To: design team
Subject: kick-off, hand rehabilitation robotic glove

A consumer health brand wants a robotic glove for people who have lost the use of a hand after a stroke. It exercises the hand passively at home: it curls the fingers and opens them again while the wearer relaxes. A portable control unit goes with it. The brand sells it, and we build it under contract, 30,000 sets a year. It is a mid-priced product, so cost counts in every choice.

What it must do:
- Bend each finger by at least 180° in total and the thumb by 100°, then straighten them.
- Move a relaxed finger, taken as 0.05 kg at the fingertip, with the hand held any way up.
- Close the hand in 5 s or less.
- Let the wearer take any digit out of the exercise with the other hand, without tools.
- Let go of the hand by itself when it is switched off or loses power.
- Run for 2 hours on a charge, and charge from a 5 V USB Type-C lead.
- Take the brand's mirror-exercise switch, which has a 3.5 mm plug.

Limits:
- No more than 200 g worn on the hand, connection included, and 900 g for the set.
- The control unit, ready for use, fits in 220 x 150 x 75 mm with its carrying handle folded down.
- It works 0.9 m from the hand. The connection will get snagged, and should take a tug of 30 N.

The glove comes in four sizes, left and right. Start with a left hand whose fingers are up to 19 mm wide and whose thumb is 23 mm wide. The finger joints lie about 7.5 mm under the skin of the back.

Our plant and its regular suppliers cover machining, sheet metal, castings, most kinds of plastics and rubber work, textiles, springs, electronics assembly and catalogue parts.

---

**What a limp finger asks**

A relaxed finger weighs little, but it hangs on a long arm. On the index finger the tip load sits 106 mm from the first bend, so 0.05 kg gives 0.49 N x 0.106 m = 0.052 N m. The glove's own parts along the finger bring that to about 0.06 N m. The wearer can't help, and the joints can't be located exactly under the skin, so I don't want rigid pivots that have to line up with them.

Cords are the obvious soft drive. On a 10 mm lever, 180° takes 31 mm of cord, and each digit needs one cord to close and one to open. That is ten sheathed cords over 0.9 m. With half a turn of bends and a friction of 0.2, e^0.63 = 1.9, so nearly half the pull is lost.

Air does better. I lay a corrugated tube along the back of each digit and hold it off the cloth with clips. Pressure lengthens the tube, the finger underneath keeps its length, and so it curls. Vacuum shortens the tube and opens the finger. The wearer's own joint is the bearing.

**Sizing the bellows**

The bellows are 17 mm over the crests and 8.6 mm at the roots. The mean diameter at mid-wall is 12.35 mm, which makes 120 mm². At 100 kPa that is 12 N. The tube's axis stands 14.5 mm above the cloth, the cloth is 2 mm thick, and the joint lies 7.5 mm below it, so the lever is 24 mm and a straight stretch gives 0.29 N m at most. The 14.5 mm leaves 6 mm between the folds and the cloth.

Clips stand every 19 mm, and every 17.5 mm on the ring finger. Index, middle and ring bend over six stretches of 35°, the little finger over five of 42° and the thumb over three of 40°. A 42° bend draws a 13 mm stretch out to 34 mm along the top of its neck. Four folds hold about 38 mm of wall, so the wall unfolds before it has to stretch much.

The torque falls as the folds open and the cloth tightens. I estimate that 0.067 to 0.086 N m is left at full bend on the long fingers and 0.044 N m on the little finger's first stretch. Both need testing.

Each digit's bellows is one blow moulding in polyether TPU, Shore 85 A, with walls of 0.4 mm at the crests and 0.5 mm at the roots. Blow moulding makes the hollow folds in one piece and asks for rounded crests and roots. An acetal nipple plugs into the wrist end and an acetal plug shuts the tip. The necks stretch over beads on both, so there is no glue.

**One hose, five fingers**

Switching each digit electrically from the control unit would take five tubes and five more solenoid valves. At 22 g a valve and about 24 g for each of four extra tubes, that adds some 200 g to a 780 g set and breaks the 900 g limit. So one 4 x 7 mm silicone hose feeds a small manifold at the wrist, and each digit has a hand valve with 27 mm wings that shuts in a quarter turn.

A plain shut-off valve would trap the air in a digit that is shut off under pressure, and keep it curled with the power off. So the valve is a three-way one: a groove along its plug opens the digit's side to the room as it shuts. Bore and port are both 1.7 mm wide on a 6.2 mm plug, or 32° each, so the bore closes at 32° of turn. The groove starts 36° from the bore's middle and the port reaches 16° to that side, so they meet after 20°. At no point are both ways closed. Between 20° and 32° the hose leaks to the room too, and a valve left there slows the whole hand or stops it.

The unit holds a bought diaphragm pump rated 4 L/min, +140 and -80 kPa. Two 3/2 solenoid valves swap its suction and its outlet. A third valve is open when unpowered and vents the hose, and it also lifts at 140 kPa. A sensor on the power board reads the line.

The average draw is 5.9 W. One 18650 cell of 2 Ah holds 7.4 Wh and would last 1.25 h, so I use two in parallel. Pump and battery side by side take 98 mm, which sets the case at 118 mm wide. The case is two ABS shells with 2.2 mm walls, closed by four screws.

The hose plug is a bayonet with an O-ring. Its port plate has lugs behind both shells, so a tug goes into the case and not into the soft tubes behind the socket.

**Sewing first, plastic after**

A needle can't reach under a fitted bellows, so the order of assembly shapes the clips. Each clip is an open seat, sewn on empty like a button. The bellows is laid in afterwards and a lid snaps over it. At the fingertip only a low foot is sewn on; the cap slides onto it once the pocket is finished.

The stretch backing is die-cut neoprene, one piece over the four fingers and one for the thumb, listed here as the 26 zones that bend. It has to lengthen by 27.5 mm over a closed finger (3.67 rad x 7.5 mm). The black hand back comes in eight shapes, so it is laser-cut and needs no dies. Clips, lids and caps are moulded acetal, which is springy enough for the snaps; with 31 clips a set, moulding is the only sensible route. Manifold and shells are ABS. The valve bracket is stamped.

In the unit, the strap goes on first, then the pump on rubber grommets. The solenoid valves, their tubes and the port plate are plumbed outside and lowered in as one set. Battery, power board and leads follow, and the lid with the control board closes it. No wire goes to the glove. For service, the hose unplugs, the tubes pull off their barbs and four screws open the case.

**Against the brief**

- Bend: 210° a finger and 120° for the thumb by geometry. Met on paper; the torque at the end of travel is to be tested.
- Finger load: by estimate there is enough torque on every digit for the bend asked for, to be tested. The little finger is the weakest. If only its first stretch bends while the rest stays straight, it needs 0.049 N m against 0.044 at 42° and 100 kPa, so it may stop a little short of 42°. But 180° takes only 36° a stretch. The folds give 0.11 N m at 35° and 0.07 at 42°, so about 0.10 at 36°; the cloth takes 0.02 of that and leaves 0.08. The thumb keeps 0.042 N m at 40°, against 0.49 N x 49 mm = 0.024 for its tip load.
- Opening: 55 kPa of vacuum gives 6.6 N x 24 mm = 0.16 N m, before the folds' own spring. To be tested.
- Closing time: a fist takes about 160 mL of free air. At a little over half the pump's free flow of 67 mL/s that is about 4 s from room pressure. Straight after an opening stroke the vacuum takes some 40 mL more, which brings it near 5 s. If it takes longer, the vent valve needs a switch of its own, so that the controller can open it first. To be tested.
- Leaving a digit out: met, by the hand valves. Their wings turn with 0.02 N m, or 0.7 N at each end.
- Letting go: met by geometry. A digit whose valve is open empties through the hose. One whose valve is shut or partly turned empties through the groove in the plug, which opens at 20° of turn, before the bore closes at 32°. To be tested by curling a digit, turning its valve partly or fully, and cutting the power.
- Running time: 14.8 Wh / 5.9 W = 2.5 h. Met with fresh cells; at 80% of their capacity they just last the 2 h.
- USB Type-C and the 3.5 mm socket: met, with a 0.8 A charger on the 5 V input and a 3.5 mm panel jack. The USB receptacle comes with the power board and isn't drawn.
- Mass: about 170 g of 200 on the hand and 780 g of 900 in all. Met by estimate, to be weighed.
- Size: 191 x 127 x 63 mm over hose plug, strap buttons and folded strap, within 220 x 150 x 75. Met.
- Hand: met, with stretch pockets 19 mm wide inside for the fingers and 23 mm for the thumb. The other sizes and the right hand aren't drawn yet.
- Distance: met, with 1,020 mm of hose.
- 30 N tug: to be tested, above all at the hose barbs. The plug's has no clamp, and the wrist's only two 0.6 mm teeth; whichever slips needs a clamp ring.
- Cost: not costed. Parts and tools have to be priced for 30,000 sets a year before release.

Two more things worry me. The fingertip may creep in its pocket when a stiff finger resists the 12 N thrust, and the bellows' fatigue life is unproven. If the tip creeps, the pocket needs a grip lining; the bellows must be cycled at full bend, to a life that the brand has yet to give.

design.py (build123d, millimetres) builds the pieces and their assembly, and ends with product, the parts list, where each made piece names the folder of its shop programs. Its other words: bodies: what moves as one, the first standing still; joins: how the copies of a body hold; joints: a tree, each at 0 in the pose drawn; holds_by: the pair that keeps a setting, or hand, or load; lifted: off the floor for this move; stops: copies that meet at the end of a range; springs: their two ends; cables: drawn only; order: each copy with the way it comes from, and how far; show: about six seconds of the product at work; stands: false if it is held, hung or bolted down; mounted: what a wall, door or bench holds; slings: cloth or cord fast to two bodies; yearly: how many are made in a year; spec: the ratings, loads, sizes and flows of such a product; drives: what moves each axis; tools: tool points with their payload. Part 1 of 3:

FILE: design.py
"""Hand rehabilitation glove, left hand, with its pump unit.

A row of bellows lies along the back of each digit, held off the cloth by clips. Pressure lengthens the folds, the finger
keeps its length, and so it curls; vacuum opens it again. One hose feeds a wrist manifold and five hand valves.
"""
import math

from build123d import *


def pose(x, y, z, yaw=0, pitch=0, roll=0):
    return Pos(x, y, z) * Rot(0, 0, yaw) * Rot(pitch, 0, 0) * Rot(0, roll, 0)


# ---------------------------------------------------------------- sizes of the glove
HAND = pose(-78, -10, 138, -32, 35, 16)  # origin under the middle finger's first clip, y along that finger, z out of the hand's back

# Cloth is cut flat and drawn as it lies on the hand. A fold is (u where it crosses v = 0, heading, angle, inner radius).
CLOTH = 2
POCKET_CLOTH = 1.5
HOOK_TAPE = 1
ULNAR_FOLDS = [(-11, -8, 14, 8), (-33, 9, 18, 8), (-53, 10, 58, 12), (-74, 8, 81, 12)]
RADIAL_FOLDS = [(11, -9, 19, 10), (32, -19, 14, 8), (56, -31, 27, 8), (84, -30, 41, 10), (103, -29, 86, 10)]
BACK_FOLDS = (ULNAR_FOLDS, RADIAL_FOLDS)
CUFF_EDGE = [(-114, -84, 8), (-78, -63), (-53, -54), (-31, -56), (5, -64), (28, -70), (49, -77), (67, -89)]
CUFF_TAB = [(94, -117, 16), (123, -96, 16), (104, -45, 10)]
ULNAR_EDGE = [(-62, -7), (-88, -20), (-125, -48, 8)]
CUFF_PATCH, CUFF_PATCH_AT = (26, 22), (100, -96, 33)
CUFF_TONGUE = [(5.5, 5.2), (5.5, -14, 3), (15, -14, 3), (15, 5)]  # under the manifold, in its frame
FLAP, FLAP_FOLD, FLAP_AT = (32, 26, 3), RADIAL_FOLDS[3], (-6.5, -71)  # the cuff's flap, and its middle as seen from the fold that it lies over
FINGER_HALF, THUMB_HALF = 12, 19
FINGER_TIP, FINGER_TIP_R, THUMB_TIP_R = 24, 10, 12
SEAM_BACK, SEAM_FLAT = 4, 7  # the orange cloth starts so far behind a clip, and its edge runs straight so far to each side
# The orange cloth is stretch neoprene. It lengthens over the bent joints by 27 mm a finger: by a third, and by half at the tip.
CLOTH_PULL = 10  # N for each 100% that a digit's width of it is stretched
JOINT_DEPTH = 7.5  # of the wearer's joints under the cloth
HINGE_DEPTH = 4

# digit: place and heading of its first clip on the flat cloth, number of clips, first stretch that bends
DIGITS = {"little": ((-39, -1, 22), 5, 0), "ring": ((-22, -5, 3), 7, 1), "middle": ((0, 0, 0), 7, 1), "index": ((20, -12, -10), 7, 1), "thumb": ((47, -30, -39), 5, 2)}
# The fingers' joints lie less slanted than the clips stand, and the thumb's more: roll and yaw of each digit's axes against its clips.
JOINT_SLANT = {"little": (24, -10), "ring": (12, 0), "middle": (0, 0), "index": (-17, 4), "thumb": (10, 0)}
# A finger bends by 210 degrees (knuckle 70, middle joint 90, end joint 50) and the thumb by 120; a digit's stretches share that evenly.
FINGER_AXES = ["knuckle a", "knuckle b", "middle joint a", "middle joint b", "end joint a", "end joint b"]
AXIS_NAMES = {"little": FINGER_AXES[:4] + ["end joint"], "ring": FINGER_AXES, "middle": FINGER_AXES, "index": FINGER_AXES, "thumb": ["knuckle", *FINGER_AXES[4:]]}
BEND = {digit: (120 if digit == "thumb" else 210) // len(names) for digit, names in AXIS_NAMES.items()}
OVERSTRETCH = 3

PITCH, RING_PITCH = 19, 17.5
PITCHES = {digit: RING_PITCH if digit == "ring" else PITCH for digit in DIGITS}
AXIS_H = 14.5
CLIP_W, RING_D, LID_D, LID_W = 6, 15.2, 17, 15.4
FOOT_W, FOOT_H, NECK_W = 11, 5.5, 8.4
SOLE, WELL, NEEDLE_D, TACK = 1.5, (6.2, 3.8), 1.2, (3.6, 2.2)  # a seat is sewn on like a four-hole button, down a well in its foot
HEEL, TOE = 9, 7  # the first seat's long sole bears the thrust's tipping moment
MOUTH, END_MOUTH, JAW_H = 7.9, 8.8, 5  # the first and last seat take a neck with a spigot in it
LID_T, LID_Z, TONGUE_Z, HOOK, HOOK_TOP, LID_PLAY = 1.3, -0.4, 2.9, 0.4, 1, 0.1
BELLOWS_D, ROOT_D, FOLDS = 17, 8.6, 4  # a stretch's wall unfolds to 38; a full bend takes 33 to 35 on its outer side
# In TPU of 15 MPa, which breaks at 35 MPa and springs back from 50% of stretch, these walls bear up to 4.7 MPa and 20% at full bend and 100 kPa,
# and 5.3 MPa and 26% at 140 kPa. They stay round to 60 kPa of vacuum; past that the folds lean on each other, and spring back.
CREST_R, ROOT_R, CREST_WALL, ROOT_WALL = 0.75, 0.4, 0.4, 0.5  # the necks have the roots' wall
NECK_BORE = ROOT_D - 2 * ROOT_WALL  # sized by a blow pin at each end of the moulding
SPIGOT_D, SPIGOT_BEAD, SPIGOT_HEAD, SPIGOT_REACH = 7.9, 8.4, 8.7, 5  # of nipple and tip plug
END_NECK_D = SPIGOT_D + 2 * ROOT_WALL  # stretched over its spigot; the first and last seat and the lid are sized for it
STRETCH = PITCH - CLIP_W
TIP_BEND, TIP_BEND_R, CAP_T = 30, 29, 7.3
WAIST_D, KNOB_D, FORK = 4, 7, (3.2, 4.5)  # the tip plug ends in a solid, square-shouldered knob, behind a fork in its cap
GATE_GROOVE = (2.2, 0.5)  # across the knob's end, so that the gate's stub stays clear of the cap
CAP_FOOT_W, CAP_FOOT_Y, CAP_TACKS = 8.6, (6, 19.4), (11.4, 17.2)  # from the last clip; it ends 2.6 short of the pocket's seam
RAIL_NECK, RAIL_HEAD, RAIL_STEP, RAIL_PLAY = 2.8, 4.2, 1.2, 0.15  # the foot's T-rail, on its front tacks
LATCH_X, LATCH_Y, LATCH_T, LATCH_BARB = (-6.2, -4.9), (7.5, 12.7, 14.2), 0.8, 0.5  # y of the arm's root, its barb and its end
SHUT_OFF = 4  # the ledges under a cap's lid lean by so many degrees
NIPPLE_D, NIPPLE_L = 10.4, 2
TUBE_D, TUBE_BORE, HOSE_D, HOSE_BORE = 6, 3, 7, 4  # silicone tube 3 x 6 and 4 x 7, bent to a radius of 9 at least
BARB_L, BARB_OVER, BARB_WALL = 4.5, 1, 0.65

POCKET_HALF, POCKET_SIDE = 11, 5
THUMB_POCKET_HALF, THUMB_POCKET_SIDE, THUMB_POCKET_X = 13, 3.5, -1.5
POCKET_L, BAND_W, BAND_SLIT = 30, 16, 3
STRAP_W, STRAP_L, STRAP_AT = 23, 150, (41.5, -14, 74)
STRAP_FOLDS = ([], [(32, 1, 97, 9), (80, -24, 89, 9)])
STRAP_PATCH, STRAP_PATCH_AT = (21, 14), 5

MANIFOLD_AT = pose(-21, -64, 0, -10)
MANIFOLD = HAND * MANIFOLD_AT
RIM = [(0, 18), (13, 17.3), (24, 15), (30, 10), (31, 3), (27.5, -5), (20, -12.5), (10, -16.5), (0, -17.3)]
INLAY = [(0, 11), (7, 10.7), (12.5, 9.7), (15.3, 7.7), (16, 4.5), (14.5, 0.5), (11, -2.5), (5.5, -4.2), (0, -4.7)]
COVER_ROWS = [(0, 2), (0.03, 5), (0.15, 8.7), (0.38, 12), (0.66, 14.3), (0.95, 15.6)]  # share of the way from rim to inlay, height
COVER_ROOM = [(0.02, 1, 1.3), (0.03, 4.8, 1.6), (0.15, 8.2, 1.45), (0.38, 11, 1.15), (0.66, 12.9, 0.6), (0.95, 13.7, 0)]  # and wall
BASE_T, INLAY_T = 2, 0.5
PORT_Z = 5.7
FRONT_PORTS = {"little": (-21, 17.5), "ring": (-7, 19.3), "middle": (7, 19.3), "index": (21, 17.5)}  # x, end of the hood
REAR_PORT, REAR_HOOD = 3.8, -19.5
HOOD_W, HOOD_H, HOOD_Y, HOOD_PLAY = 9.4, 11, 5, 0.9
HOSE_GRIP, HOSE_GRIP_Y = 0.6, -16.3  # a tooth in the base and one in the cover bite so deep into the hose
CHAMBER, CHAMBER_Y, CHAMBER_WALL = (47, 7, 6.4), 1.5, 1.2
WELD_RIDGE, WELD_FILM = (0.5, 0.4), 0.1  # the lid's energy director, and what it melts down to
MANIFOLD_SCREWS = [(-18, -7), (18, -7)]
MANIFOLD_TACKS = [(7.5, 14), (15, 12), (10.2, -9.5)]  # four needle holes each

# Each valve hangs in its tube: x, y, z, yaw, pitch and roll on the hand.
VALVES = {"little": (-39.6, -29, 5.6, 2, -2, -13), "ring": (-25, -31, 9, 1, 10, 10), "middle": (-5, -27, 10.5, -19, 13, 24), "index": (14.5, -34.5, 8.3, -39, 7, 23),
          "thumb": (42, -56, -7, -15, -14, -9)}
BARREL_D, BARREL_TOP, BARREL_FOOT, BARREL_ROUND, BARB_ROOT, PLUG_D = 9.6, 5.5, -7.7, 0.5, 5.3, 6.2
HUB_D, HUB_TOP, HUB_HOLE = 11.4, 12, 5.6
WING_L, WING_W, WING_H, WING_BLEND = 27, 4, 4.5, 3
VALVE_TURN, LUG_ANGLE, LUG_H = 90, 56, 2.4
PLUG_TAPER, PLUG_FLOAT = 1 / 6, 0.8  # 0.1 off the diameter seats the plug 0.6 deeper; port, lugs and spring allow for that both ways
SEAT_END, SPRING_ROOM, PLUG_STEM = -3.2, 7.3, 5
VENT_ARC, VENT_CORE = (126, 72), 5.4  # start and width of the plug's vent groove: it meets the digit's port at 20 degrees of turn, and the bore leaves it at 32
VALVE_SPRING_D, VALVE_WIRE, VALVE_SPRING_FREE, VALVE_SPRING_L = 6.8, 0.5, 8, 3.5  # 1.1 N/mm and 5 N: the wings turn with 0.02 N m
STEM_END = SEAT_END - VALVE_SPRING_L
RETAINER_PIN, RETAINER_BARB, RETAINER_L = 3, 0.08, 3.4  # a groove of 5% strips from its core in acetal
THUMB_LOOP = [(-21.5, -101, 4), (-11.5, -112.5, 2.5), (4, -117, 1), (19, -112.5, 0), (31, -94, 0)]

# ---------------------------------------------------------------- sizes of the pump unit
UNIT = pose(160, 230, 0, 43)  # the hose leaves toward -y
WIDTH, LENGTH, CORNER, WALL = 118, 132, 21, 2.2
FOOT_D, FOOT_T, FEET = 8, 2.2, (40, 42)
SEAM, TAPER, CHAMFER = 38, 4.8, 2.5
FLOOR = FOOT_T + WALL
LEAN = math.degrees(math.atan(TAPER / (SEAM - FOOT_T - CHAMFER)))
TONGUE_H, FIT = 1.6, 0.1
SHOULDER_ROWS = [(0.25, 42.5, 2.4), (0.45, 44, 2.7), (1.2, 45.9, 3.05)]  # inset, height, slope
TOP = pose(0, -3.5, 56.3, pitch=7)
TOP_SIZE, TOP_RIM, PANEL_T, TOP_WALL = (108, 116, 16), 0.8, 1, 1.8
WINDOW, WINDOW_Y = (72, 36), 26
KEYS = [(x, y) for y in (-13, -37) for x in (-29, 0, 29)]
LAMPS = [(-31, 14), (31, 14), (26, 39)]
DIGITS_SIZE, DIGITS_Y = (51.4, 20), 24
CONTROL_BOARD, CONTROL_Z, BOARD_T = (92, 92), -9.3, 1.6
CONTROL_SCREWS = [(x, y) for x in (-41.5, 41.5) for y in (-25, 26)]
SPRING_D, SPRING_WIRE, SPRING_FREE = 9, 0.5, 8.5
SHELL_SCREWS = [(x, y) for x in (-40, 40) for y in (-54, 54)]
PILOT, SMALL_PILOT, BOSS_D, DRAFT = 2.3, 1.7, 5.8, 1  # for tapping screws 2.9 and 2.2

PLATE_W, PLATE_H, PLATE_T, PLATE_LAP, PLATE_BACK = 62, 12, 1.5, 2.5, -60.4
PLATE_LUG_W, PLATE_LUG_T = 22, 1.4  # a lug over the air socket and one under it lap behind the two shells, and take the hose's pull
AIR_Z = 32
USB_X, USB_Y, USB_SLOT = 21, -60.7, (9.7, 4)  # USB Type-C receptacle, 8.94 x 3.26
USB_RECESS, USB_FLOOR = (12.8, 6.9), -64.3  # lets the plug's overmould, 12.35 x 6.5, seat in the leaning wall
JACK_X, JACK_Y, JACK_D, JACK_NECK = -19, -60.5, 6, 4.5  # 3.5 mm panel jack, neck M6 x 0.5
JACK_BODY, JACK_OFF, JACK_TAGS, JACK_TAG_L = (10.5, 10, 9), 0.75, (-3.6, 5.4), 3.5
JACK_RECESS = 10  # lets a plug with a 9 mm body seat in the leaning wall
NUT_FLATS, NUT_T, NUT_WALL = 8, 1.8, 1.2  # its nut lies in a slot of the plate
PIN_HOLES, PIN_HOLE_D = (-26, 12), 1.6
SOCKET_D, SOCKET_L, SOCKET_BORE, SOCKET_EARS, SPIGOT_L = 9.7, 5, 7, 7.2, 8.8
LIP_D, LIP_MOUTH, SOCKET_MOUTH = 7.8, 8.6, 8  # the O-ring passes the lip untouched, and a 20 degree cone squeezes it
BAYONET_Y, BAYONET_L, BAYONET_ANGLE, BAYONET_TURN, BAYONET_PLAY = -63, 1.7, 40, 90, 0.15  # behind the plate's lip
PLUG_RIBS, RIB_PITCH, RIB_T, RIB_D, RIB_ROOT = 4, 3, 1.8, 13, 8
O_RING, O_RING_AT, O_RING_GROOVE = (4.5, 1.5), 7, 2
HOSE_RUN = [(-162, -100, 50), (-160, -175, 14), (-92, -242, 3.6), (72, -244, 3.6), (240, -160, 3.6), (318, -16, 3.6), (283, 86, 3.6), (242, 138, 16)]

PIVOT_Y, PIVOT_Z = 42.5, 23
HANDLE_W, HANDLE_T, HANDLE_LEG, HANDLE_GAP = 20, 2, 26, 0.3
BUTTON_D, BUTTON_T, JOURNAL_D, STEM_D = 16, 2.4, 8, 6
SPOT_X, PAD_X, STEM_X = 56, 53.7, 51
E_CLIP_BORE, E_CLIP_D, E_CLIP_T = 5, 11, 0.7  # DIN 6799 5
E_CLIP_X = PAD_X - FIT - E_CLIP_T

AIR_LOW = 16
PUMP_Z = (AIR_Z + AIR_LOW) / 2
PUMP_X, PUMP_BACK, PUMP_HEAD, PUMP_CASE, HEAD_END = -32, 47, 32, 24, 5  # 2 mm of room all round to float in
PUMP_FRONT = PUMP_BACK - PUMP_CASE
MOTOR_D, MOTOR_L, MOTOR_TAGS = 29, 50, 10
# Each ear: its hole, and where it grows from the pump
PUMP_EARS, EAR_ROOTS, EAR_Z, EAR_T, EAR_HOLE = [(10.5, 53.5), (-27, 52.3), (-10.5, 17.7)], [(0, 50), (-27, 43), (-10.5, 28)], 14, 1.5, 6
GROMMET_D, GROMMET_BORE, GROMMET_H, SPACER_L, SPACER_SEAT, SADDLE_SQUEEZE = 9, 4, 4.5, 5, 1, 0.3
PUMP_BOSS_D, PUMP_BOSS_Z = 6.6, EAR_Z + (EAR_T - SPACER_L + SPACER_SEAT) / 2
SPACER_Z = PUMP_BOSS_Z - SPACER_SEAT
SLEEVE_WALL, SLEEVE_GRIP, SLEEVE_Y, SLEEVE_L = 1.6, 0.4, -7, 24
PUMP_TUBE_L, LINK_L, LINK_GAP = 22.5, 10.5, 0.25  # 14 of each pump tube is free, so that the pump floats on its rubber
COIL, SOLENOID_HEAD = (13, 20, 15), 7
SOLENOID_Y = PUMP_FRONT - PUMP_TUBE_L - 2 * LINK_GAP
COIL_Y = SOLENOID_Y - SOLENOID_HEAD - COIL[1] / 2
TEE_HUB, CROSS_TILT = 3.5, 10
LOOP_R, LOOP_FLARE_R = 11, 45  # the return tube is long enough that, left to itself, it bends no tighter than 9.5
TEE_Y = COIL_Y - COIL[1] / 2 - LINK_L - 2 * LINK_GAP - TEE_HUB
BRACKET_T, BRACKET_L, BRACKET_Z, BRACKET_FOOT = 0.91, 24, 11.7, 9
COIL_SCREWS = [(COIL_Y + y, z) for z in (AIR_LOW + 2, AIR_Z + 2) for y in (-4, 4)]
BRACKET_SCREWS, BRACKET_DOWEL, DOWEL_D = [(-11.6, COIL_Y + y) for y in (-8, 8)], (-11.6, COIL_Y), 2
VENT_X, VENT_HEAD, VENT_COIL = TEE_HUB + LINK_L + 2 * LINK_GAP, 3, (16, 10, 12)
VENT_SCREW = (VENT_X + VENT_HEAD + VENT_COIL[0] + 4, TEE_Y)
BATTERY, BATTERY_AT, BATTERY_PLAY = (37, 69, 18.8), (31.8, 12.5), 0.5
CLAMP_X, CLAMP_W, CLAMP_T, CLAMP_Z, CLAMP_REACH = 27, 12, 2, 15, 41
PAD_T, PAD_SQUEEZE = 2, 0.6
POWER_BOARD = [(9.5, -63), (28, -63), (28, -47), (51, -47), (51, 0), (9.5, 0)]
POWER_Z = AIR_Z - 1.63 - BOARD_T
POWER_SCREWS = [(13, -51), (47, -26.5), (13, -27)]
POWER_SOCKETS = {"battery": (44, -5.3), "pump": (32.8, -5.3), "vacuum": (24.4, -3.6), "pressure": (18, -3.6), "mirror": (32.5, -43.5), "vent": (46.5, -43.5),
                 "link": (42.5, -34)}
CONTROL_SOCKET = (42.4, -3)
LINK_NETS = ["+3V0", "GND", "PUMP", "VACUUM", "AIR", "VSENSE", "PRESSURE", "MIRROR", "RUN", "STANDBY"]
SENSOR, SENSOR_AT, SENSOR_PORT = (7, 8, 7.5), (22.5, -23.5), 5
VENTS = [(0, y) for y in range(-24, 5, 7)]


# ---------------------------------------------------------------- cloth
def fold_place(fold):
    """x points outward across the fold, y along it."""
    return Pos(fold[0], 0) * Rot(0, 0, fold[1] + (180 if fold[0] < 0 else 0))


def allowance(fold, thickness):
    return math.radians(fold[2]) * (fold[3] + thickness / 2)


def turned(fold, thickness, share=1):
    """Where the flat goes once it has passed that share of a fold."""
    width, sink = allowance(fold, thickness), fold[3] + thickness
    bend = Pos(-width / 2, 0, -sink) * Rot(0, share * fold[2], 0) * Pos(width / 2 - share * width, 0, sink)
    return fold_place(fold) * bend * fold_place(fold).inverse()


def on_cloth(u, v, heading=0, folds=BACK_FOLDS, thickness=CLOTH):
    """The place on the draped cloth's outer face of a point of its flat pattern."""
    place = Location()
    for side in folds:
        for fold in side:
            share = (fold_place(fold).inverse() * Pos(u, v)).position.X / allowance(fold, thickness) + 0.5
            place *= turned(fold, thickness, min(max(share, 0), 1))
            if share < 1:
                break
    return place * Pos(u, v) * Rot(0, 0, heading)


def pattern(outline):
    """A flat face from corners (u, v) or (u, v, radius)."""
    with BuildSketch() as flat:
        Polygon(*[corner[:2] for corner in outline], align=None)
        for u, v, radius in (corner for corner in outline if len(corner) == 3):
            fillet(flat.vertices().sort_by_distance((u, v, 0))[0], radius)
    return flat.sketch


def flat_cut(outline, thickness):
    """A flat piece whose outer face is z = 0."""
    with BuildPart() as sheet:
        extrude(pattern(outline), thickness, dir=(0, 0, -1))
    return sheet.part


def draped(outline, folds, thickness=CLOTH):
    """Cloth of that outline, laid over the folds to the left and right of its middle."""
    def part_of(flat, fold, x, keep):
        return Sketch(flat.faces()).split(Plane(fold_place(fold) * Pos(x, 0) * Rot(0, 90, 0)), keep)

    def ruling(flat, fold, share):
        x = (share - 0.5) * allowance(fold, thickness)
        line = Edge.make_line((x, -300), (x, 300))
        ends = [v.Y for edge in line.intersect(fold_place(fold).inverse() * flat.faces()[0]) for v in edge.vertices()]
        corners = [(x, min(ends), 0), (x, max(ends), 0), (x, max(ends), -thickness), (x, min(ends), -thickness)]
        return turned(fold, thickness, share) * fold_place(fold) * Face(Wire.make_polygon(corners))

    whole = middle = pattern(outline)
    flats, rolls = [], []
    for side in filter(None, folds):
        place = Location()
        middle = part_of(middle, side[0], -allowance(side[0], thickness) / 2, Keep.BOTTOM)
        for fold, following in zip(side, [*side[1:], None]):
            rolls.append([place * ruling(whole, fold, k / 6) for k in range(7)])
            place *= turned(fold, thickness)
            flat = part_of(whole, fold, allowance(fold, thickness) / 2, Keep.TOP)
            flat = part_of(flat, following, -allowance(following, thickness) / 2, Keep.BOTTOM) if following else flat
            flats.append((place, flat))
    with BuildPart() as cloth:
        for place, flat in [(Location(), middle), *flats]:
            extrude(place * flat.faces()[0], thickness, dir=-Plane(place).z_dir)
        for sections in rolls:
            loft(sections)
    return cloth.part


def flat_point(digit, x, y):
    """A point beside a digit's row of clips, on the hand back's flat pattern."""
    u, v, heading = DIGITS[digit][0]
    return tuple((Pos(u, v) * Rot(0, 0, heading) * Pos(x, y)).position)[:2]


def seam_y(digit):
    return DIGITS[digit][2] * PITCHES[digit] - SEAM_BACK


def tip_y(digit):
    return (DIGITS[digit][1] - 1) * PITCHES[digit] + FINGER_TIP


def beside(digit, *corners):
    """Corners (x, y) or (x, y, radius) beside a digit's row of clips, on the flat pattern."""
    return [(*flat_point(digit, *corner[:2]), *corner[2:]) for corner in corners]


def oblong(length, width, radius):
    return [(x * length / 2, y * width / 2, radius) for x, y in ((-1, -1), (1, -1), (1, 1), (-1, 1))]


def handle_shape():
    crown, flat, sweep, corner = 2, 2.5, 45, 18
    span = WIDTH / 2 + HANDLE_GAP - crown - flat * math.cos(math.radians(sweep)) - corner * (1 - math.sin(math.radians(sweep)))
    wide, tight = (0, 0, sweep, span / math.sin(math.radians(sweep))), (0, 0, 90 - sweep, corner)
    first, second = allowance(wide, HANDLE_T), allowance(tight, HANDLE_T)
    folds = tuple([(way * (crown + first / 2), *wide[1:]), (way * (crown + first + flat + second / 2), *tight[1:])] for way in (-1, 1))
    eye = crown + first + flat + second + HANDLE_LEG
    return oblong(2 * eye + HANDLE_W, HANDLE_W, HANDLE_W / 2 - 0.5), folds, HANDLE_T, eye


LEFT, RIGHT = -FINGER_HALF, FINGER_HALF


def fingertip(digit):
    return [(x, tip_y(digit), FINGER_TIP_R) for x in (LEFT, RIGHT)]


# The orange backing is one outline over all four fingers; the thumb's is cut beside it in the same stroke.
KNUCKLE_SEAM = [flat_point(digit, x, seam_y(digit)) for digit, x in (
    ("index", RIGHT), ("index", -SEAM_FLAT), ("middle", SEAM_FLAT), ("middle", -SEAM_FLAT), ("ring", SEAM_FLAT), ("ring", -SEAM_FLAT), ("little", SEAM_FLAT), ("little", LEFT))]
THUMB_SEAM = beside("thumb", (RIGHT, seam_y("thumb")), (LEFT, seam_y("thumb")))
FINGERS_BACKING = [
    *beside("little", *fingertip("little"), (RIGHT, 29, 1.5)), *beside("ring", (LEFT, 33), *fingertip("ring"), (RIGHT, 56.5)),
    *beside("middle", (LEFT, 52), *fingertip("middle"), (RIGHT, 47.5, 3)), *beside("index", (LEFT, 57), *fingertip("index")), *KNUCKLE_SEAM]
THUMB_BACKING = [*THUMB_SEAM, *beside("thumb", (LEFT, 42, 4), (-THUMB_HALF, 45), *[(x, tip_y("thumb"), THUMB_TIP_R) for x in (-THUMB_HALF, RIGHT)])]
# It bends at 26 hinges, so it is listed as the zone that bends at each; the cloth runs through where two zones meet
ZONES = {
    "little": ["Little knuckle zone", "Little web zone", "Finger zone", "Finger zone", "Fingertip zone"],
    "ring": ["Ring knuckle zone", *["Ring zone"] * 4, "Fingertip zone"],
    "middle": ["Middle knuckle zone", "Middle web zone", *["Finger zone"] * 3, "Fingertip zone"],
    "index": ["Index knuckle zone", *["Finger zone"] * 4, "Fingertip zone"],
    "thumb": ["Thumb root zone", "Thumb zone", "Thumb tip zone"],
}
ZONE_PLACES = [(name, digit, DIGITS[digit][2] + k) for digit, names in ZONES.items() for k, name in enumerate(names)]
ZONE_NAMES = list(dict.fromkeys(name for name, _, _ in ZONE_PLACES))
# The lines that part one finger's zones from the next one's; the webs go with the little and the middle finger.
BORDERS = [beside("little", (2 * LEFT, -30), (2 * LEFT, 150)), [flat_point("little", RIGHT, -30), (-30.5, 2), *beside("ring", (LEFT, 31), (LEFT, 150))],
           *[beside(digit, (x, -30), (x, 150)) for digit, x in (("ring", RIGHT), ("index", LEFT), ("index", 2 * RIGHT))]]
TONGUE = [(*tuple((MANIFOLD_AT * Pos(corner[:2])).position)[:2], *corner[2:]) for corner in CUFF_TONGUE]
HAND_BACK = CUFF_EDGE[:4] + TONGUE + CUFF_EDGE[4:] + CUFF_TAB + [THUMB_SEAM[0], flat_point("thumb", -THUMB_HALF, seam_y("thumb"))] + KNUCKLE_SEAM + ULNAR_EDGE
STRAP = [(u + (STRAP_L - STRAP_W / 2) / 2, v, r) for u, v, r in oblong(STRAP_L + STRAP_W / 2, STRAP_W, STRAP_W / 2 - 0.5)]


def make_hand_back():
    """Black loop cloth: the back of the hand, and the cuff that laps under the wrist."""
    return draped(HAND_BACK, BACK_FOLDS)


FLAP_FOLDS = ([], [(math.radians(FLAP_FOLD[2]) * CLOTH / 2 - FLAP_AT[0], 0, FLAP_FOLD[2], FLAP_FOLD[3] + CLOTH)])


def make_cuff_flap():
    """A second layer of loop cloth on the thumb's side of the wrist."""
    return draped(oblong(*FLAP), FLAP_FOLDS)


def zone_outline(name):
    """The share of the backing from one clip to the next, as seen from the first of the two."""
    _, digit, k = next(place for place in ZONE_PLACES if place[0] == name)
    (u, v, heading), count, first = DIGITS[digit]
    pitch, lane = PITCHES[digit], list(DIGITS).index(digit)
    clip = (Pos(u, v) * Rot(0, 0, heading) * Pos(0, k * pitch)).inverse()
    start, end = -pitch if k == first else 0, pitch if k < count - 1 else 2 * pitch
    blank = pattern(THUMB_BACKING if digit == "thumb" else FINGERS_BACKING)
    share = blank if digit == "thumb" else blank & pattern(BORDERS[lane + 1] + BORDERS[lane][::-1])
    return (clip * share) & pattern([(-30, start), (30, start), (30, end), (-30, end)])


def make_zone(name):
    with BuildPart() as zone:
        extrude(zone_outline(name), CLOTH, dir=(0, 0, -1))
    return zone.part


def make_palm_strap():
    """Runs from the heel of the hand through the thumb's web, and hooks on the black cloth."""
    return draped(STRAP, STRAP_FOLDS)


def make_strap_patch():
    return flat_cut(oblong(*STRAP_PATCH, 1), HOOK_TAPE)


def make_cuff_patch():
    return flat_cut(oblong(*CUFF_PATCH, 5), HOOK_TAPE)


def finger_section(half, side):
    """The underside of a finger, lying belly up."""
    with BuildSketch(Plane.XZ) as section:
        Rectangle(2 * half, side, align=(Align.CENTER, Align.MIN))
        with Locations((0, side)):
            Circle(half)
        split(bisect_by=Plane.XZ, keep=Keep.BOTTOM)
    return section.sketch


def band(half, side):
    with BuildPart() as cloth:
        extrude(finger_section(half, side), BAND_W / 2, both=True)
        extrude(finger_section(half - POCKET_CLOTH, side), BAND_W / 2, both=True, mode=Mode.SUBTRACT)
    return cloth.part


def make_finger_band():
    return band(POCKET_HALF, POCKET_SIDE)


def make_thumb_band():
    return band(THUMB_POCKET_HALF, THUMB_POCKET_SIDE)


def stall(half, side, length):
    """A fingertip: that section along -y, ending in a quarter ball at the origin."""
    with BuildPart() as body:
        extrude(finger_section(half, side), length)
        revolve(split(finger_section(half, side), Plane.YZ, mode=Mode.PRIVATE), Axis.Z, 180)
    return body.part


def pocket_length(half):
    return POCKET_L - half


def pocket(half, side):
    with BuildPart() as cloth:
        add(stall(half, side, pocket_length(half)))
        add(stall(half - POCKET_CLOTH, side, pocket_length(half)), mode=Mode.SUBTRACT)
    return cloth.part


def make_finger_pocket():
    return pocket(POCKET_HALF, POCKET_SIDE)


def make_thumb_pocket():
    return pocket(THUMB_POCKET_HALF, THUMB_POCKET_SIDE)


# ---------------------------------------------------------------- actuators
ALONG_Y = Rot(-90, 0, 0)  # takes z to +y


def lathe(profile):
    """A solid about z from (radius, z) points, closed along the axis."""
    with BuildPart() as body:
        with BuildSketch(Plane.XZ):
            Polygon((0, profile[0][1]), *profile, (0, profile[-1][1]), align=None)
        revolve(axis=Axis.Z)
    return body.part


def barb_profile(root, bore=TUBE_BORE, length=BARB_L):
    radius = bore / 2
    return [(radius + 0.3, root), (radius + 0.3, root + length - 2.4), (radius + BARB_OVER / 2, root + length - 2.2), (radius + 0.15, root + length)]


def fold_arcs(length, inside=False):
    """Start, middle and end (radius, y) of each round root and crest of a stretch, on its skin or its inside."""
    half, crest, root = length / FOLDS / 2, BELLOWS_D / 2 - CREST_R, ROOT_D / 2 + ROOT_R
    crest_r, root_r = CREST_R - CREST_WALL * inside, ROOT_R + ROOT_WALL * inside
    turn = math.atan2(crest - root, half) + math.asin((crest_r + root_r) / math.hypot(half, crest - root))
    arcs = []
    for k in range(2 * FOLDS + 1):
        centre, radius = (crest, crest_r) if k % 2 else (root, -root_r)
        start, end = -turn * (k > 0), turn * (k < 2 * FOLDS)
        arcs.append([(centre + radius * math.cos(a), k * half + abs(radius) * math.sin(a)) for a in (start, (start + end) / 2, end)])
    return arcs


def along_tip(y):
    """The place of a section of the last stretch, which bows down over the fingertip."""
    return Pos(0, 0, -TIP_BEND_R) * Rot(-TIP_BEND * y / STRETCH, 0, 0) * Pos(0, 0, TIP_BEND_R)


def turned_arcs(arcs, before=0, after=0):
    """A solid about y whose skin runs through those arcs, with a neck of those lengths at its ends."""
    (first, y0), (last, y1) = arcs[0][0], arcs[-1][-1]
    with BuildPart() as body:
        with BuildSketch():
            with BuildLine():
                for arc in arcs:
                    ThreePointArc(*arc)
                for arc, following in zip(arcs, arcs[1:]):
                    Line(arc[-1], following[0])
                Polyline(*dict.fromkeys([(last, y1), (last, y1 + after), (0, y1 + after), (0, y0 - before), (first, y0 - before), (first, y0)]))
            make_face()
        revolve(axis=Axis.Y)
    return body.part


def straight_folds(length, inside=False):
    """From the middle of one clip to the middle of the next."""
    return turned_arcs(fold_arcs(length, inside), CLIP_W / 2, CLIP_W / 2)


def bowed_folds(inside=False):
    """Roots and crests stay round; the flanks between them take up the bow. It ends in an open neck."""
    arcs, half = fold_arcs(STRETCH, inside), STRETCH / FOLDS / 2
    places = [along_tip(k * half) * Pos(0, -k * half) for k in range(len(arcs))]
    flanks = []
    for k in range(len(arcs) - 1):
        with BuildPart() as flank:
            for place, (radius, y) in ((places[k], arcs[k][-1]), (places[k + 1], arcs[k + 1][0])):
                with BuildSketch(Plane(place * Pos(0, y) * ALONG_Y)):
                    Circle(radius)
            loft(ruled=True)
        flanks.append(flank.part)
    with BuildPart() as body:
        add([*[place * turned_arcs([arc], CLIP_W / 2 * (k == 0), CLIP_W / 2 * (k == 2 * FOLDS)) for k, (place, arc) in enumerate(zip(places, arcs))], *flanks])
    return body.part


def make_bellows(length=STRETCH):
    """A digit's bellows is one blow moulding, open at both ends, and its clips only go round it.

    It is listed stretch by stretch, so that each can fold between its two clips; the wall runs through where they meet.
    """
    with BuildPart() as bellows:
        add(straight_folds(length))
        add(straight_folds(length, inside=True), mode=Mode.SUBTRACT)
    return bellows.part


def make_ring_bellows():
    return make_bellows(RING_PITCH - CLIP_W)


def make_tip_bellows():
    with BuildPart() as bellows:
        add(bowed_folds())
        add(bowed_folds(inside=True), mode=Mode.SUBTRACT)
    return bellows.part


NIPPLE_ROOT = CLIP_W / 2 + NIPPLE_L


def spigot_profile():
    """From the spigot's point to the end of the neck that is stretched over it, at z = 0.

    The neck seals on the bead by its own stretch, and seat and lid back it there; it is drawn at its free size, simplified.
    The head lies in the first fold, and with the wall round it can't pass the seat.
    """
    land, bead, head, neck = SPIGOT_D / 2, SPIGOT_BEAD / 2, SPIGOT_HEAD / 2, CLIP_W / 2
    return [(NECK_BORE / 2 - 0.4, -SPIGOT_REACH), (head, -neck - 1.1), (head, -neck - 0.9), (land, -neck - 0.4), (land, -1.9), (bead, -1.1), (land, -1), (land, 0)]


SPIGOT_BORE = 4.8


def inlet_passage():
    return Rot(90, 0, 0) * lathe([(SPIGOT_BORE / 2, -SPIGOT_REACH), (SPIGOT_BORE / 2 - 0.1, CLIP_W / 2 - 0.5), (0.95, NIPPLE_ROOT - 0.8),
                                  (TUBE_BORE / 2 - BARB_WALL, NIPPLE_ROOT + BARB_L)])


def make_inlet_nipple():
    """Pushed into the bellows' rear neck; its flange takes the vacuum's pull behind the first clip."""
    flange = CLIP_W / 2 + 0.05
    with BuildPart() as nipple:
        add(Rot(90, 0, 0) * lathe([*spigot_profile(), (END_NECK_D / 2, 0), (END_NECK_D / 2, flange), (NIPPLE_D / 2, flange), (NIPPLE_D / 2, flange + 0.8),
                                   (TUBE_D / 2, NIPPLE_ROOT), *barb_profile(NIPPLE_ROOT)]))
        add(inlet_passage(), mode=Mode.SUBTRACT)
    return nipple.part


def plug_hollow():
    return ALONG_Y * lathe([(SPIGOT_BORE / 2, -SPIGOT_REACH), (SPIGOT_BORE / 2 - 0.1, -1.4), (0.8, -1.2), (0.7, 1.6)])


def make_tip_plug():
    """Shuts the bellows' front neck; its knob takes the vacuum's pull behind the cap's fork."""
    shoulder, under, end = FORK[0] - LID_PLAY - CLIP_W / 2, FORK[1] + LID_PLAY - CLIP_W / 2, CLIP_W / 2
    with BuildPart() as plug:
        add(ALONG_Y * lathe([*spigot_profile()[:-1], (SPIGOT_D / 2, shoulder), (WAIST_D / 2, shoulder), (WAIST_D / 2, under), (KNOB_D / 2, under), (KNOB_D / 2, end - 0.3),
                             (KNOB_D / 2 - 0.3, end)]))
        add(plug_hollow(), mode=Mode.SUBTRACT)
        with Locations((0, end, 0)):
            Box(*GATE_GROOVE, KNOB_D, align=(Align.CENTER, Align.MAX, Align.CENTER), mode=Mode.SUBTRACT)
    return plug.part


def mirrored(half):
    """The corners of an outline from those of its right half."""
    return [*half, *[(-x, z) for x, z in half[::-1]]]


def cradle(diameter, mouth):
    """A round bed that opens upward through a narrower mouth with a lead-in."""
    with BuildSketch() as room:
        Circle(diameter / 2 + LID_PLAY / 2)
        Polygon(*mirrored([(mouth / 2, 0), (mouth / 2, JAW_H - 0.6), (mouth / 2 + 0.3, JAW_H), (mouth / 2 + 0.3, LID_D)]), align=None)
    return room.sketch


def jaws(play=0):
    """The top of a seat, with a notch on each side for a hook of the lid."""
    side = LID_W / 2 - LID_T - LID_PLAY + play
    notch, hook = side - HOOK - LID_PLAY, HOOK_TOP - play / 2
    with BuildSketch() as outline:
        Circle(LID_D / 2 - LID_T - LID_PLAY + play)
        Polygon(*mirrored([(notch, LID_Z - 1), (notch, hook), (side, hook), (side, LID_D if play else JAW_H)]), align=None, mode=Mode.INTERSECT)
    return outline.sketch


def needle_room(tacks):
    """The well in a seat's foot, and the needle holes at those places along its sole."""
    with BuildPart() as room:
        with BuildSketch(Plane.XY.offset(SOLE - AXIS_H)):
            RectangleRounded(*WELL, 0.8)
        extrude(amount=AXIS_H + JAW_H, taper=-DRAFT / 2)
        with Locations(*[(0, y, -AXIS_H) for y in tacks]), GridLocations(TACK[0], 0, 2, 1):
            Cylinder(NEEDLE_D / 2, 2 * SOLE + 0.2)
    return room.part


CLIP_TACKS = [-TACK[1] / 2, TACK[1] / 2]
INLET_TACKS = [2 - HEEL, *CLIP_TACKS, TOE - 2]


def seat_blank(neck, mouth):
    """The lower half of a clip; the origin lies on the bellows' axis."""
    with BuildPart() as blank:
        with BuildSketch(Plane.XZ):
            Circle(RING_D / 2)
            with Locations((0, LID_Z - LID_PLAY)):
                Rectangle(LID_D, LID_D, align=(Align.CENTER, Align.MIN), mode=Mode.SUBTRACT)
            add(jaws())
            with Locations((0, -AXIS_H)):
                Polygon(*mirrored([(FOOT_W / 2, 0), (FOOT_W / 2, FOOT_H), (NECK_W / 2, FOOT_H + 1.3), (NECK_W / 2, AXIS_H - 4)]), align=None)
            add(cradle(neck, mouth), mode=Mode.SUBTRACT)
        extrude(amount=CLIP_W / 2, both=True)
    return blank.part


def make_clip():
    """Sewn on while it is open and empty; a neck of the bellows then snaps in."""
    with BuildPart() as clip:
        add(seat_blank(ROOT_D, MOUTH))
        add(needle_room(CLIP_TACKS), mode=Mode.SUBTRACT)
    return clip.part


def make_inlet_clip():
    """The first clip of a digit."""
    with BuildPart() as clip:
        add(seat_blank(END_NECK_D, END_MOUTH))
        for reach in (HEEL, -TOE):
            with BuildSketch(Plane.XZ):
                with Locations((0, -AXIS_H)):
                    Rectangle(FOOT_W - 0.4, SOLE + 0.1, align=(Align.CENTER, Align.MIN))
            extrude(amount=reach, taper=DRAFT / 2)
        add(needle_room(INLET_TACKS), mode=Mode.SUBTRACT)
    return clip.part


def lid_pocket():
    with BuildPart() as pocket_room:
        with BuildSketch(Plane.XZ.offset(-CLIP_W / 2)):
            with Locations((0, (LID_D + ROOT_D) / 4 - 0.15)):
                SlotOverall(5, 1.6)
        extrude(amount=CLIP_W - LID_T, taper=DRAFT)
    return pocket_room.part


def make_clip_lid():
    """Hooks over a seat's jaws; the folds on both sides keep it from sliding off."""
    with BuildPart() as lid:
        with BuildSketch(Plane.XZ):
            Circle(LID_D / 2)
            with Locations((0, LID_Z)):
                Rectangle(LID_W, LID_D, align=(Align.CENTER, Align.MIN), mode=Mode.INTERSECT)
            add(jaws(LID_PLAY), mode=Mode.SUBTRACT)
            with Locations((0, TONGUE_Z)):
                Rectangle(MOUTH - 2 * LID_PLAY, 4.5, align=(Align.CENTER, Align.MIN))
            Circle(END_NECK_D / 2 + LID_PLAY / 2, mode=Mode.SUBTRACT)
        extrude(amount=CLIP_W / 2, both=True)
        chamfer(lid.edges().filter_by(Axis.Y).group_by(Axis.Z)[0].sort_by(Axis.X)[1:3], HOOK)
        add(lid_pocket(), mode=Mode.SUBTRACT)
    return lid.part


CAP = Pos(0, CLIP_W / 2, AXIS_H) * along_tip(STRETCH)  # from the foot of a digit's last clip
CAP_SOLE = Plane(CAP.inverse()).offset(SOLE)  # it stands on its foot
CAP_FRONT = CLIP_W + LID_PLAY


def rail(play=0):
    """The section of a cap foot's T-rail, or of the slot that takes it, across the digit."""
    neck, head, under, top = RAIL_NECK / 2 + play, RAIL_HEAD / 2 + play, SOLE + RAIL_STEP - play / 2, SOLE + 2 * RAIL_STEP + play
    with BuildSketch(Plane.YZ) as section:
        with Locations((CAP_TACKS[1], 0)):
            Polygon(*mirrored([(neck, SOLE - 0.5), (neck, under), (head, under), (head, top)]), align=None)
    return section.sketch


def make_cap_foot():
    """Tacked on before the pocket is sewn, and low enough for the needle to go round it. The cap slides on from the side, and an arm latches it."""
    (rear, front), (outer, inner), (root, barb, end) = CAP_FOOT_Y, LATCH_X, LATCH_Y
    with BuildPart() as foot:
        with BuildSketch():
            half = CAP_FOOT_W / 2
            add(pattern([(outer, rear, 0.5), (half, rear, 1), (half, front), (-half, front), (-half, root), (outer, root)]))
        extrude(amount=SOLE)
        extrude(rail(), CAP_FOOT_W / 2, both=True)
        with Locations((outer, root, SOLE - LATCH_T)):
            Box(inner - outer, end - root, LATCH_T, align=Align.MIN)
        with BuildSketch(Plane.XZ.offset(-end)):
            Polygon((outer, SOLE), (inner, SOLE), (outer + 0.3, SOLE + LATCH_BARB), (outer, SOLE + LATCH_BARB), align=None)
        extrude(amount=end - barb)
        with Locations(*[(0, y) for y in CAP_TACKS]), GridLocations(TACK[0], 0, 2, 1):
            Cylinder(NEEDLE_D / 2, 2 * FOOT_H, mode=Mode.SUBTRACT)
        with BuildSketch(Plane.XY.offset(SOLE + 2 * RAIL_STEP)):  # the thread lies sunk in the rail
            with Locations((0, CAP_TACKS[1])):
                SlotCenterToCenter(TACK[0], NEEDLE_D + 0.2)
        extrude(amount=-0.6, mode=Mode.SUBTRACT)
    return foot.part


def cap_slot(length=LID_W):
    """Open to one side; its blind end stops the cap in line with the clips."""
    with BuildPart() as slot:
        extrude(Pos(CAP_FOOT_W / 2 + LID_PLAY, 0) * rail(RAIL_PLAY), length, dir=(-1, 0, 0), taper=-DRAFT * 0.6)
    return CAP.inverse() * slot.part


def cap_hollows():
    """What opens to the rear of a tip cap: the room for lid and bellows, two pockets, and the notch for the foot's latch."""
    with BuildPart() as room:
        with BuildSketch(Plane.XZ.offset(-CAP_FRONT)):
            with Locations((0, LID_Z - LID_PLAY)):
                Rectangle(2 * LID_D, LID_D, align=(Align.CENTER, Align.MIN))
        extrude(amount=CAP_FRONT, taper=-SHUT_OFF)
        with BuildSketch(Plane.XZ.offset(-CAP_FRONT)):
            add(jaws())
        extrude(amount=CAP_FRONT, mode=Mode.SUBTRACT)
        with BuildSketch(Plane.XZ.offset(-CAP_FRONT)):
            add(cradle(WAIST_D, WAIST_D + LID_PLAY))
            with Locations((0, TONGUE_Z - LID_PLAY)):
                Rectangle(MOUTH, LID_D, align=(Align.CENTER, Align.MIN))
            for side in (-1, 1):
                Polygon(*[(side * x, z) for x, z in ((3.4, -9.6), (6.3, -9.6), (6.3, -2.4), (5.4, -2.4), (3.4, -4.8))][::side], align=None)
        extrude(amount=CAP_FRONT)
        with BuildSketch(Plane.XZ):
            add(cradle(END_NECK_D, END_MOUTH))
        extrude(amount=-FORK[0])
        split(bisect_by=CAP_SOLE.offset(2 * RAIL_STEP + 1.2))
        with Locations((LATCH_X[0] - LID_PLAY, 0, -AXIS_H)):
            Box(LATCH_X[1] - LATCH_X[0] + 2 * LID_PLAY, 2, AXIS_H - 5, align=Align.MIN)
    return room.part


def cap_well():
    """What opens to its top: the room for the plug's knob."""
    with BuildPart() as room:
        with BuildSketch(Plane.XZ.offset(-FORK[1])):
            Circle(KNOB_D / 2 + LID_PLAY)
        extrude(amount=FORK[1] - CAP_FRONT)
        with BuildSketch(), Locations((0, FORK[1])):
            Rectangle(KNOB_D + 2 * LID_PLAY, CAP_FRONT - FORK[1], align=(Align.CENTER, Align.MIN))
        extrude(amount=LID_D / 2, taper=-DRAFT * 0.6)
    return room.part


def make_tip_cap():
    """The last seat, with a shield in front. It leans forward on its foot, and takes the same lid as the others."""
    with BuildPart() as cap:
        with BuildSketch(Plane.XZ):
            Circle(LID_D / 2)
            Rectangle(LID_W, 2 * LID_D, mode=Mode.INTERSECT)
            Rectangle(LID_W, AXIS_H + 3, align=(Align.CENTER, Align.MAX))
        extrude(amount=-CAP_T, taper=DRAFT)
        chamfer(cap.faces().sort_by(Axis.Y)[-1].edges(), 0.5)
        split(bisect_by=CAP_SOLE)
        add([cap_hollows(), cap_well(), cap_slot()], mode=Mode.SUBTRACT)
    return cap.part

# ---------------------------------------------------------------- valves and manifold
def tapered(diameter, z0, z1, widest):
    """A round with draft, of that diameter at the height `widest`."""
    return lathe([(diameter / 2 - abs(z - widest) * math.tan(math.radians(DRAFT)), z) for z in sorted({z0, z1, min(max(widest, z0), z1)})])


def plug_taper(rise=0):
    return lathe([((PLUG_D + z * PLUG_TAPER) / 2, z) for z in (SEAT_END + rise, BARREL_TOP + rise)])


def sector(inner, outer, start, angle, z, height):
    with BuildPart() as body:
        with BuildSketch(Plane.XZ.rotated((0, 0, start))):
            with Locations((inner, z)):
                Rectangle(outer - inner, height, align=Align.MIN)
        revolve(axis=Axis.Z, revolution_arc=angle)
    return body.part


def valve_bore(height=0):
    """The way through a valve, drawn out upright by that much."""
    bore = TUBE_BORE - 2 * BARB_WALL
    with BuildPart() as way_through:
        with BuildSketch(Plane.XZ):
            SlotOverall(bore + height, bore, rotation=90) if height else Circle(bore / 2)
        extrude(amount=2 * BARREL_D, both=True)
    return way_through.part


def make_valve_body():
    with BuildPart() as body:
        add(tapered(BARREL_D, BARREL_FOOT, BARREL_TOP, 0))
        fillet(body.faces().sort_by(Axis.Z)[0].edges(), BARREL_ROUND)
        with PolarLocations(0, 2):
            add(ALONG_Y * lathe([(2.4, 3.5), (2.4, BARB_ROOT), *barb_profile(BARB_ROOT)]))
            add(sector(3.8, 4.65, -LUG_ANGLE / 2, LUG_ANGLE, BARREL_TOP, LUG_H))
        add(plug_taper(), mode=Mode.SUBTRACT)
        add(tapered(SPRING_ROOM, BARREL_FOOT, SEAT_END, BARREL_FOOT), mode=Mode.SUBTRACT)
        add(valve_bore(), mode=Mode.SUBTRACT)
    return body.part


def lug_slots():
    return [sector(3.66, BARREL_D / 2 + 0.1, turn - LUG_ANGLE / 2, LUG_ANGLE + VALVE_TURN, BARREL_TOP + PLUG_FLOAT, LUG_H) for turn in (0, 180)]


def peg(grip=0, length=RETAINER_L):
    """The retainer's peg with its barb, or the hole with its groove."""
    pin = RETAINER_PIN / 2 + grip
    return lathe([(pin, STEM_END), (pin, STEM_END + 1.8), (pin + RETAINER_BARB, STEM_END + 2), (pin, STEM_END + 2.8), (pin - 0.3, STEM_END + length)])


def plug_vent():
    """A groove along the plug's side, open to the room at both ends of the barrel."""
    top = BARREL_TOP + 2 * PLUG_FLOAT
    return sector(1, BARREL_D / 2, *VENT_ARC, SEAT_END, top - SEAT_END) - tapered(VENT_CORE, SEAT_END, top, top)


def make_valve_plug():
    """Open with its wings along the tube; the body's two lugs end its quarter turn both ways. Shut, it lets the digit's air out."""
    with BuildPart() as plug:
        add(plug_taper(PLUG_FLOAT))
        add(plug_vent(), mode=Mode.SUBTRACT)
        add(tapered(PLUG_STEM, STEM_END, 0, SEAT_END))
        add(tapered(BARREL_D, BARREL_TOP + PLUG_FLOAT, HUB_TOP - WING_H, HUB_TOP - WING_H))
        for z, inset in ((HUB_TOP - WING_H, 0), (HUB_TOP, 0.15)):
            with BuildSketch(Plane.XY.offset(z)) as handle:
                Circle(HUB_D / 2 - inset)
                SlotOverall(WING_L - 2 * inset, WING_W - 2 * inset, rotation=90)
                fillet(handle.vertices().filter_by(lambda v: 0.1 < abs(v.Y) < HUB_D / 2), WING_BLEND + inset)
        loft(ruled=True)
        add(lug_slots(), mode=Mode.SUBTRACT)
        add(lathe([(1.5, 2.7), (1.7, 7), (HUB_HOLE / 2 - 0.2, 8.2), (HUB_HOLE / 2, HUB_TOP)]), mode=Mode.SUBTRACT)
        add(peg(length=RETAINER_L + 0.6), mode=Mode.SUBTRACT)
        add(valve_bore(2 * PLUG_FLOAT), mode=Mode.SUBTRACT)
    return plug.part


def make_valve_retainer():
    """Pressed into the plug up to its shoulder, where its barb catches; the spring stands on it."""
    rim = SPRING_ROOM / 2 - 0.2
    with BuildPart() as retainer:
        add(lathe([(rim, BARREL_FOOT), (rim, STEM_END - 0.2), (rim - 0.1, STEM_END)]))
        add(peg(0.02))
    return retainer.part


def coil_spring(diameter, wire, length):
    """A coil spring, drawn as the tube that it fills."""
    with BuildPart() as spring:
        with BuildSketch():
            Circle(diameter / 2)
            Circle(diameter / 2 - wire, mode=Mode.SUBTRACT)
        extrude(amount=length)
    return spring.part


def make_valve_spring():
    """Draws the greased taper into its seat."""
    return coil_spring(VALVE_SPRING_D, VALVE_WIRE, VALVE_SPRING_L)


def manifold_outline(share, z, inset=0):
    """The outline that share of the way from the rim to the inlay."""
    half = [Vector(a) + (Vector(b) - Vector(a)) * share + (Vector(b) - Vector(a)).normalized() * inset for a, b in zip(RIM, INLAY)]
    points = [(p.X, p.Y, z) for p in half] + [(-p.X, p.Y, z) for p in half[-2:0:-1]]
    return Face(Wire([Edge.make_spline(points[::-1], periodic=True, parameters=list(range(len(points) + 1)))]))


def arch(x, y0, y1, width, top, radius, bottom=BASE_T):
    """A round-topped tunnel along y, with draft on its legs and ends."""
    lean = (top - bottom) * math.tan(math.radians(2 * DRAFT))
    with BuildPart() as body:
        with BuildSketch(Plane.XZ.offset(-y1)) as section:
            Polygon((x - width / 2 - lean, bottom), (x + width / 2 + lean, bottom), (x + width / 2, top), (x - width / 2, top), align=None)
            fillet(section.vertices().group_by(Axis.Y)[-1], radius)
        extrude(amount=y1 - y0)
        for y, side in ((y0, -1), (y1, 1)):
            split(bisect_by=Plane((0, y, 0), z_dir=(0, side, 0.035)), keep=Keep.BOTTOM)
    return body.part


def post(x, y, z0, z1, diameter=BOSS_D):
    """A boss from z0, with that diameter at its free end z1."""
    slope = math.tan(math.radians(DRAFT * 0.75))
    return Pos(x, y) * lathe(sorted([(diameter / 2 + abs(z1 - z0) * slope, z0), (diameter / 2, z1)], key=lambda p: p[1]))


def pilot(x, y, mouth, end, diameter=PILOT):
    """A screw's cored hole with a lead-in at its mouth."""
    way = math.copysign(1, end - mouth)
    return Pos(x, y) * lathe([(diameter / 2 + 0.3, mouth), (diameter / 2, mouth + way * 0.4), (diameter / 2 - 0.0095 * abs(end - mouth), end)][::int(way)])


def hose_tooth(side):
    """Above (1) or below (-1) the hose."""
    height = 1.2
    return Pos(-REAR_PORT, HOSE_GRIP_Y, PORT_Z + side * (HOSE_D / 2 - HOSE_GRIP + height / 2)) * Box(4, 1.2, height, mode=Mode.PRIVATE)


def make_manifold_cover():
    crown = COVER_ROWS[-1][1]
    notch = PORT_Z + TUBE_D / 2 + HOOD_PLAY
    with BuildPart() as room:
        loft([manifold_outline(*row) for row in COVER_ROOM])
        for x, y in MANIFOLD_SCREWS:
            add(post(x, y, crown, BASE_T + 1.5, 4.4), mode=Mode.SUBTRACT)
    with BuildPart() as cover:
        loft([manifold_outline(*row) for row in COVER_ROWS])
        for x, end in FRONT_PORTS.values():
            add(arch(x, HOOD_Y, end, HOOD_W, HOOD_H, HOOD_W / 2 - 0.6))
        add(arch(0, REAR_HOOD, -6, 2 * REAR_PORT + HOOD_W, HOOD_H, 2.5))
        add(room.part, mode=Mode.SUBTRACT)
        for x, _ in FRONT_PORTS.values():
            add(arch(x, HOOD_Y, 22, TUBE_D + HOOD_PLAY, notch, TUBE_D / 2 - 0.1, 0), mode=Mode.SUBTRACT)
        add(arch(0, -22, -4, 2 * REAR_PORT + HOSE_D + 0.2, PORT_Z + HOSE_D / 2 + 0.2, 2.5, 0), mode=Mode.SUBTRACT)
        add(hose_tooth(1))
        extrude(manifold_outline(1, crown - INLAY_T + 0.1, -FIT), 1, dir=(0, 0, 1), mode=Mode.SUBTRACT)
        for x, y in MANIFOLD_SCREWS:
            add(pilot(x, y, BASE_T + 1.5, 10, SMALL_PILOT), mode=Mode.SUBTRACT)
    return cover.part


def make_manifold_inlay():
    with BuildPart() as inlay:
        extrude(manifold_outline(1, 0), INLAY_T, dir=(0, 0, 1))
    return inlay.part


def make_manifold_base():
    """Sewn on the cuff before all else, with its two screws clear of the cloth; its ribs locate the distributor and the cover."""
    with BuildPart() as base:
        extrude(manifold_outline(0, 0), BASE_T, dir=(0, 0, 1))
        with BuildSketch(Plane.XY.offset(BASE_T)):
            with Locations((0, CHAMBER_Y)), GridLocations(CHAMBER[0] + 2 * FIT + 1.2, 0, 2, 1):
                Rectangle(1.2, 4)
            with Locations((0, CHAMBER_Y)), GridLocations(28, CHAMBER[1] + 2 * FIT + 1.2, 2, 2):
                Rectangle(4, 1.2)
            with Locations((0, 4)), GridLocations(57, 0, 2, 1):
                Rectangle(1.2, 4)
        extrude(amount=1.5)
        add(hose_tooth(-1))
        for x, y in MANIFOLD_SCREWS:
            add(Pos(x, y) * lathe([(3.9, BASE_T), (3.6, BASE_T + 1.5)]))
            add(Pos(x, y) * lathe([(2.5, 0), (2.4, BASE_T), (1.25, BASE_T), (1.25, BASE_T + 1.5)]), mode=Mode.SUBTRACT)
        with Locations(*MANIFOLD_TACKS), GridLocations(TACK[0], TACK[0], 2, 2):
            Cylinder(NEEDLE_D / 2 + 0.1, 2 * BASE_T, mode=Mode.SUBTRACT)
    return base.part


# x, the way it points along y, the bore of its tube
DISTRIBUTOR_PORTS = [(x, 1, TUBE_BORE) for x, _ in FRONT_PORTS.values()] + [(REAR_PORT, -1, TUBE_BORE), (-REAR_PORT, -1, HOSE_BORE)]


def port_place(x, way):
    return Pos(x, CHAMBER_Y, PORT_Z) * Rot(-90 * way, 0, 0)


def chamber_room():
    with BuildPart() as room:
        with BuildSketch(Plane.XY.offset(BASE_T + CHAMBER[2])):
            with Locations((0, CHAMBER_Y)):
                RectangleRounded(CHAMBER[0] - 2 * CHAMBER_WALL, CHAMBER[1] - 2 * CHAMBER_WALL, 0.6)
        extrude(amount=CHAMBER_WALL - CHAMBER[2], taper=DRAFT)
    return room.part


def port_passage(x, way, bore):
    return port_place(x, way) * lathe([(bore / 2 - BARB_WALL, 1), (bore / 2 - BARB_WALL, CHAMBER[1] / 2 + BARB_L)])


def make_distributor():
    """The chamber that shares the hose's air among the five tubes."""
    with BuildPart() as tray:
        with BuildSketch(Plane.XY.offset(PORT_Z)) as plan:
            with Locations((0, CHAMBER_Y)):
                RectangleRounded(*CHAMBER[:2], 1.8)
        extrude(plan.sketch, BASE_T + CHAMBER[2] - PORT_Z, taper=DRAFT)
        extrude(plan.sketch, BASE_T - PORT_Z, taper=DRAFT)
        for x, way, bore in DISTRIBUTOR_PORTS:
            add(port_place(x, way) * lathe([(bore / 2 + 0.3, 2.5), *barb_profile(CHAMBER[1] / 2, bore)[1:]]))
            add(port_passage(x, way, bore), mode=Mode.SUBTRACT)
        add(chamber_room(), mode=Mode.SUBTRACT)
    return tray.part


def make_distributor_lid(welded=True):
    """Welded on by ultrasound: a sharp ridge runs round its underside, and melts to a film on the tray's rim."""
    def ring(inset):
        with BuildSketch() as outline:
            RectangleRounded(CHAMBER[0] - 2 * inset, CHAMBER[1] - 2 * inset, 1.8 - inset)
        return outline.sketch

    width, height = WELD_RIDGE
    half, middle = (width * height / WELD_FILM / 4 if welded else width / 2), CHAMBER_WALL / 2
    with BuildPart() as lid:
        extrude(ring(FIT / 2), 1)
        for side, mode in ((-1, Mode.ADD), (1, Mode.SUBTRACT)):
            extrude(ring(middle + side * half), -WELD_FILM if welded else -height, taper=0 if welded else -side * math.degrees(math.atan((half - 0.02) / height)), mode=mode)
        extrude(ring(CHAMBER_WALL + FIT), -0.9, taper=10)
    return lid.part


def tube(start, end, leads=(4, 4), through=(), outer=TUBE_D, bore=TUBE_BORE):
    """A soft tube that leaves one place along its y and arrives along the other's, straight over its barbs."""
    points = [(start * Pos(0, leads[0])).position, *map(Vector, through), (end * Pos(0, -leads[1])).position]
    ways = [Vector(c.X - a.X, c.Y - a.Y, c.Z - a.Z if b.Z > outer else 0).normalized() for a, b, c in zip(points, points[1:], points[2:])]
    ways = [Plane(start).y_dir, *ways, Plane(end).y_dir]
    with BuildPart() as hose:
        with BuildLine():
            Line(start.position, points[0])
            for a, b, out, into in zip(points, points[1:], ways, ways[1:]):
                reach = (b - a).length / 3 / math.cos(math.radians(out.get_angle(into)) / 4) ** 2  # as near to an arc as its ends allow
                Bezier(a, a + out * reach, b - into * reach, b)
            Line(points[-1], end.position)
        with BuildSketch(Plane(start.position, z_dir=ways[0])):
            Circle(outer / 2)
            Circle(bore / 2, mode=Mode.SUBTRACT)
        sweep()
    return hose.part


ROW = {digit: HAND * on_cloth(*place) for digit, (place, _, _) in DIGITS.items()}
VALVE = {digit: HAND * pose(*place) for digit, place in VALVES.items()}
TUBE_GAP = 0.15


def rear_port(x):
    return MANIFOLD * Pos(x, CHAMBER_Y - CHAMBER[1] / 2 - TUBE_GAP, PORT_Z) * Rot(0, 0, 180)


def make_feed_tube(digit):
    """From the manifold to a digit's valve."""
    end = VALVE[digit] * Pos(0, -BARB_ROOT - TUBE_GAP)
    if digit == "thumb":
        return tube(rear_port(REAR_PORT), end, (16.5, 6), [(HAND * Pos(p)).position for p in THUMB_LOOP])
    return tube(MANIFOLD * Pos(FRONT_PORTS[digit][0], CHAMBER_Y + CHAMBER[1] / 2 + TUBE_GAP, PORT_Z), end)


def make_digit_tube(digit):
    """From a valve to its digit's nipple."""
    return tube(VALVE[digit] * Pos(0, BARB_ROOT + TUBE_GAP), ROW[digit] * Pos(0, -NIPPLE_ROOT - TUBE_GAP, AXIS_H), (3.8, 3.8))


PLUG_Y = -LENGTH / 2 - 0.2
PLUG_GRIP_L = (PLUG_RIBS - 1) * RIB_PITCH + RIB_T
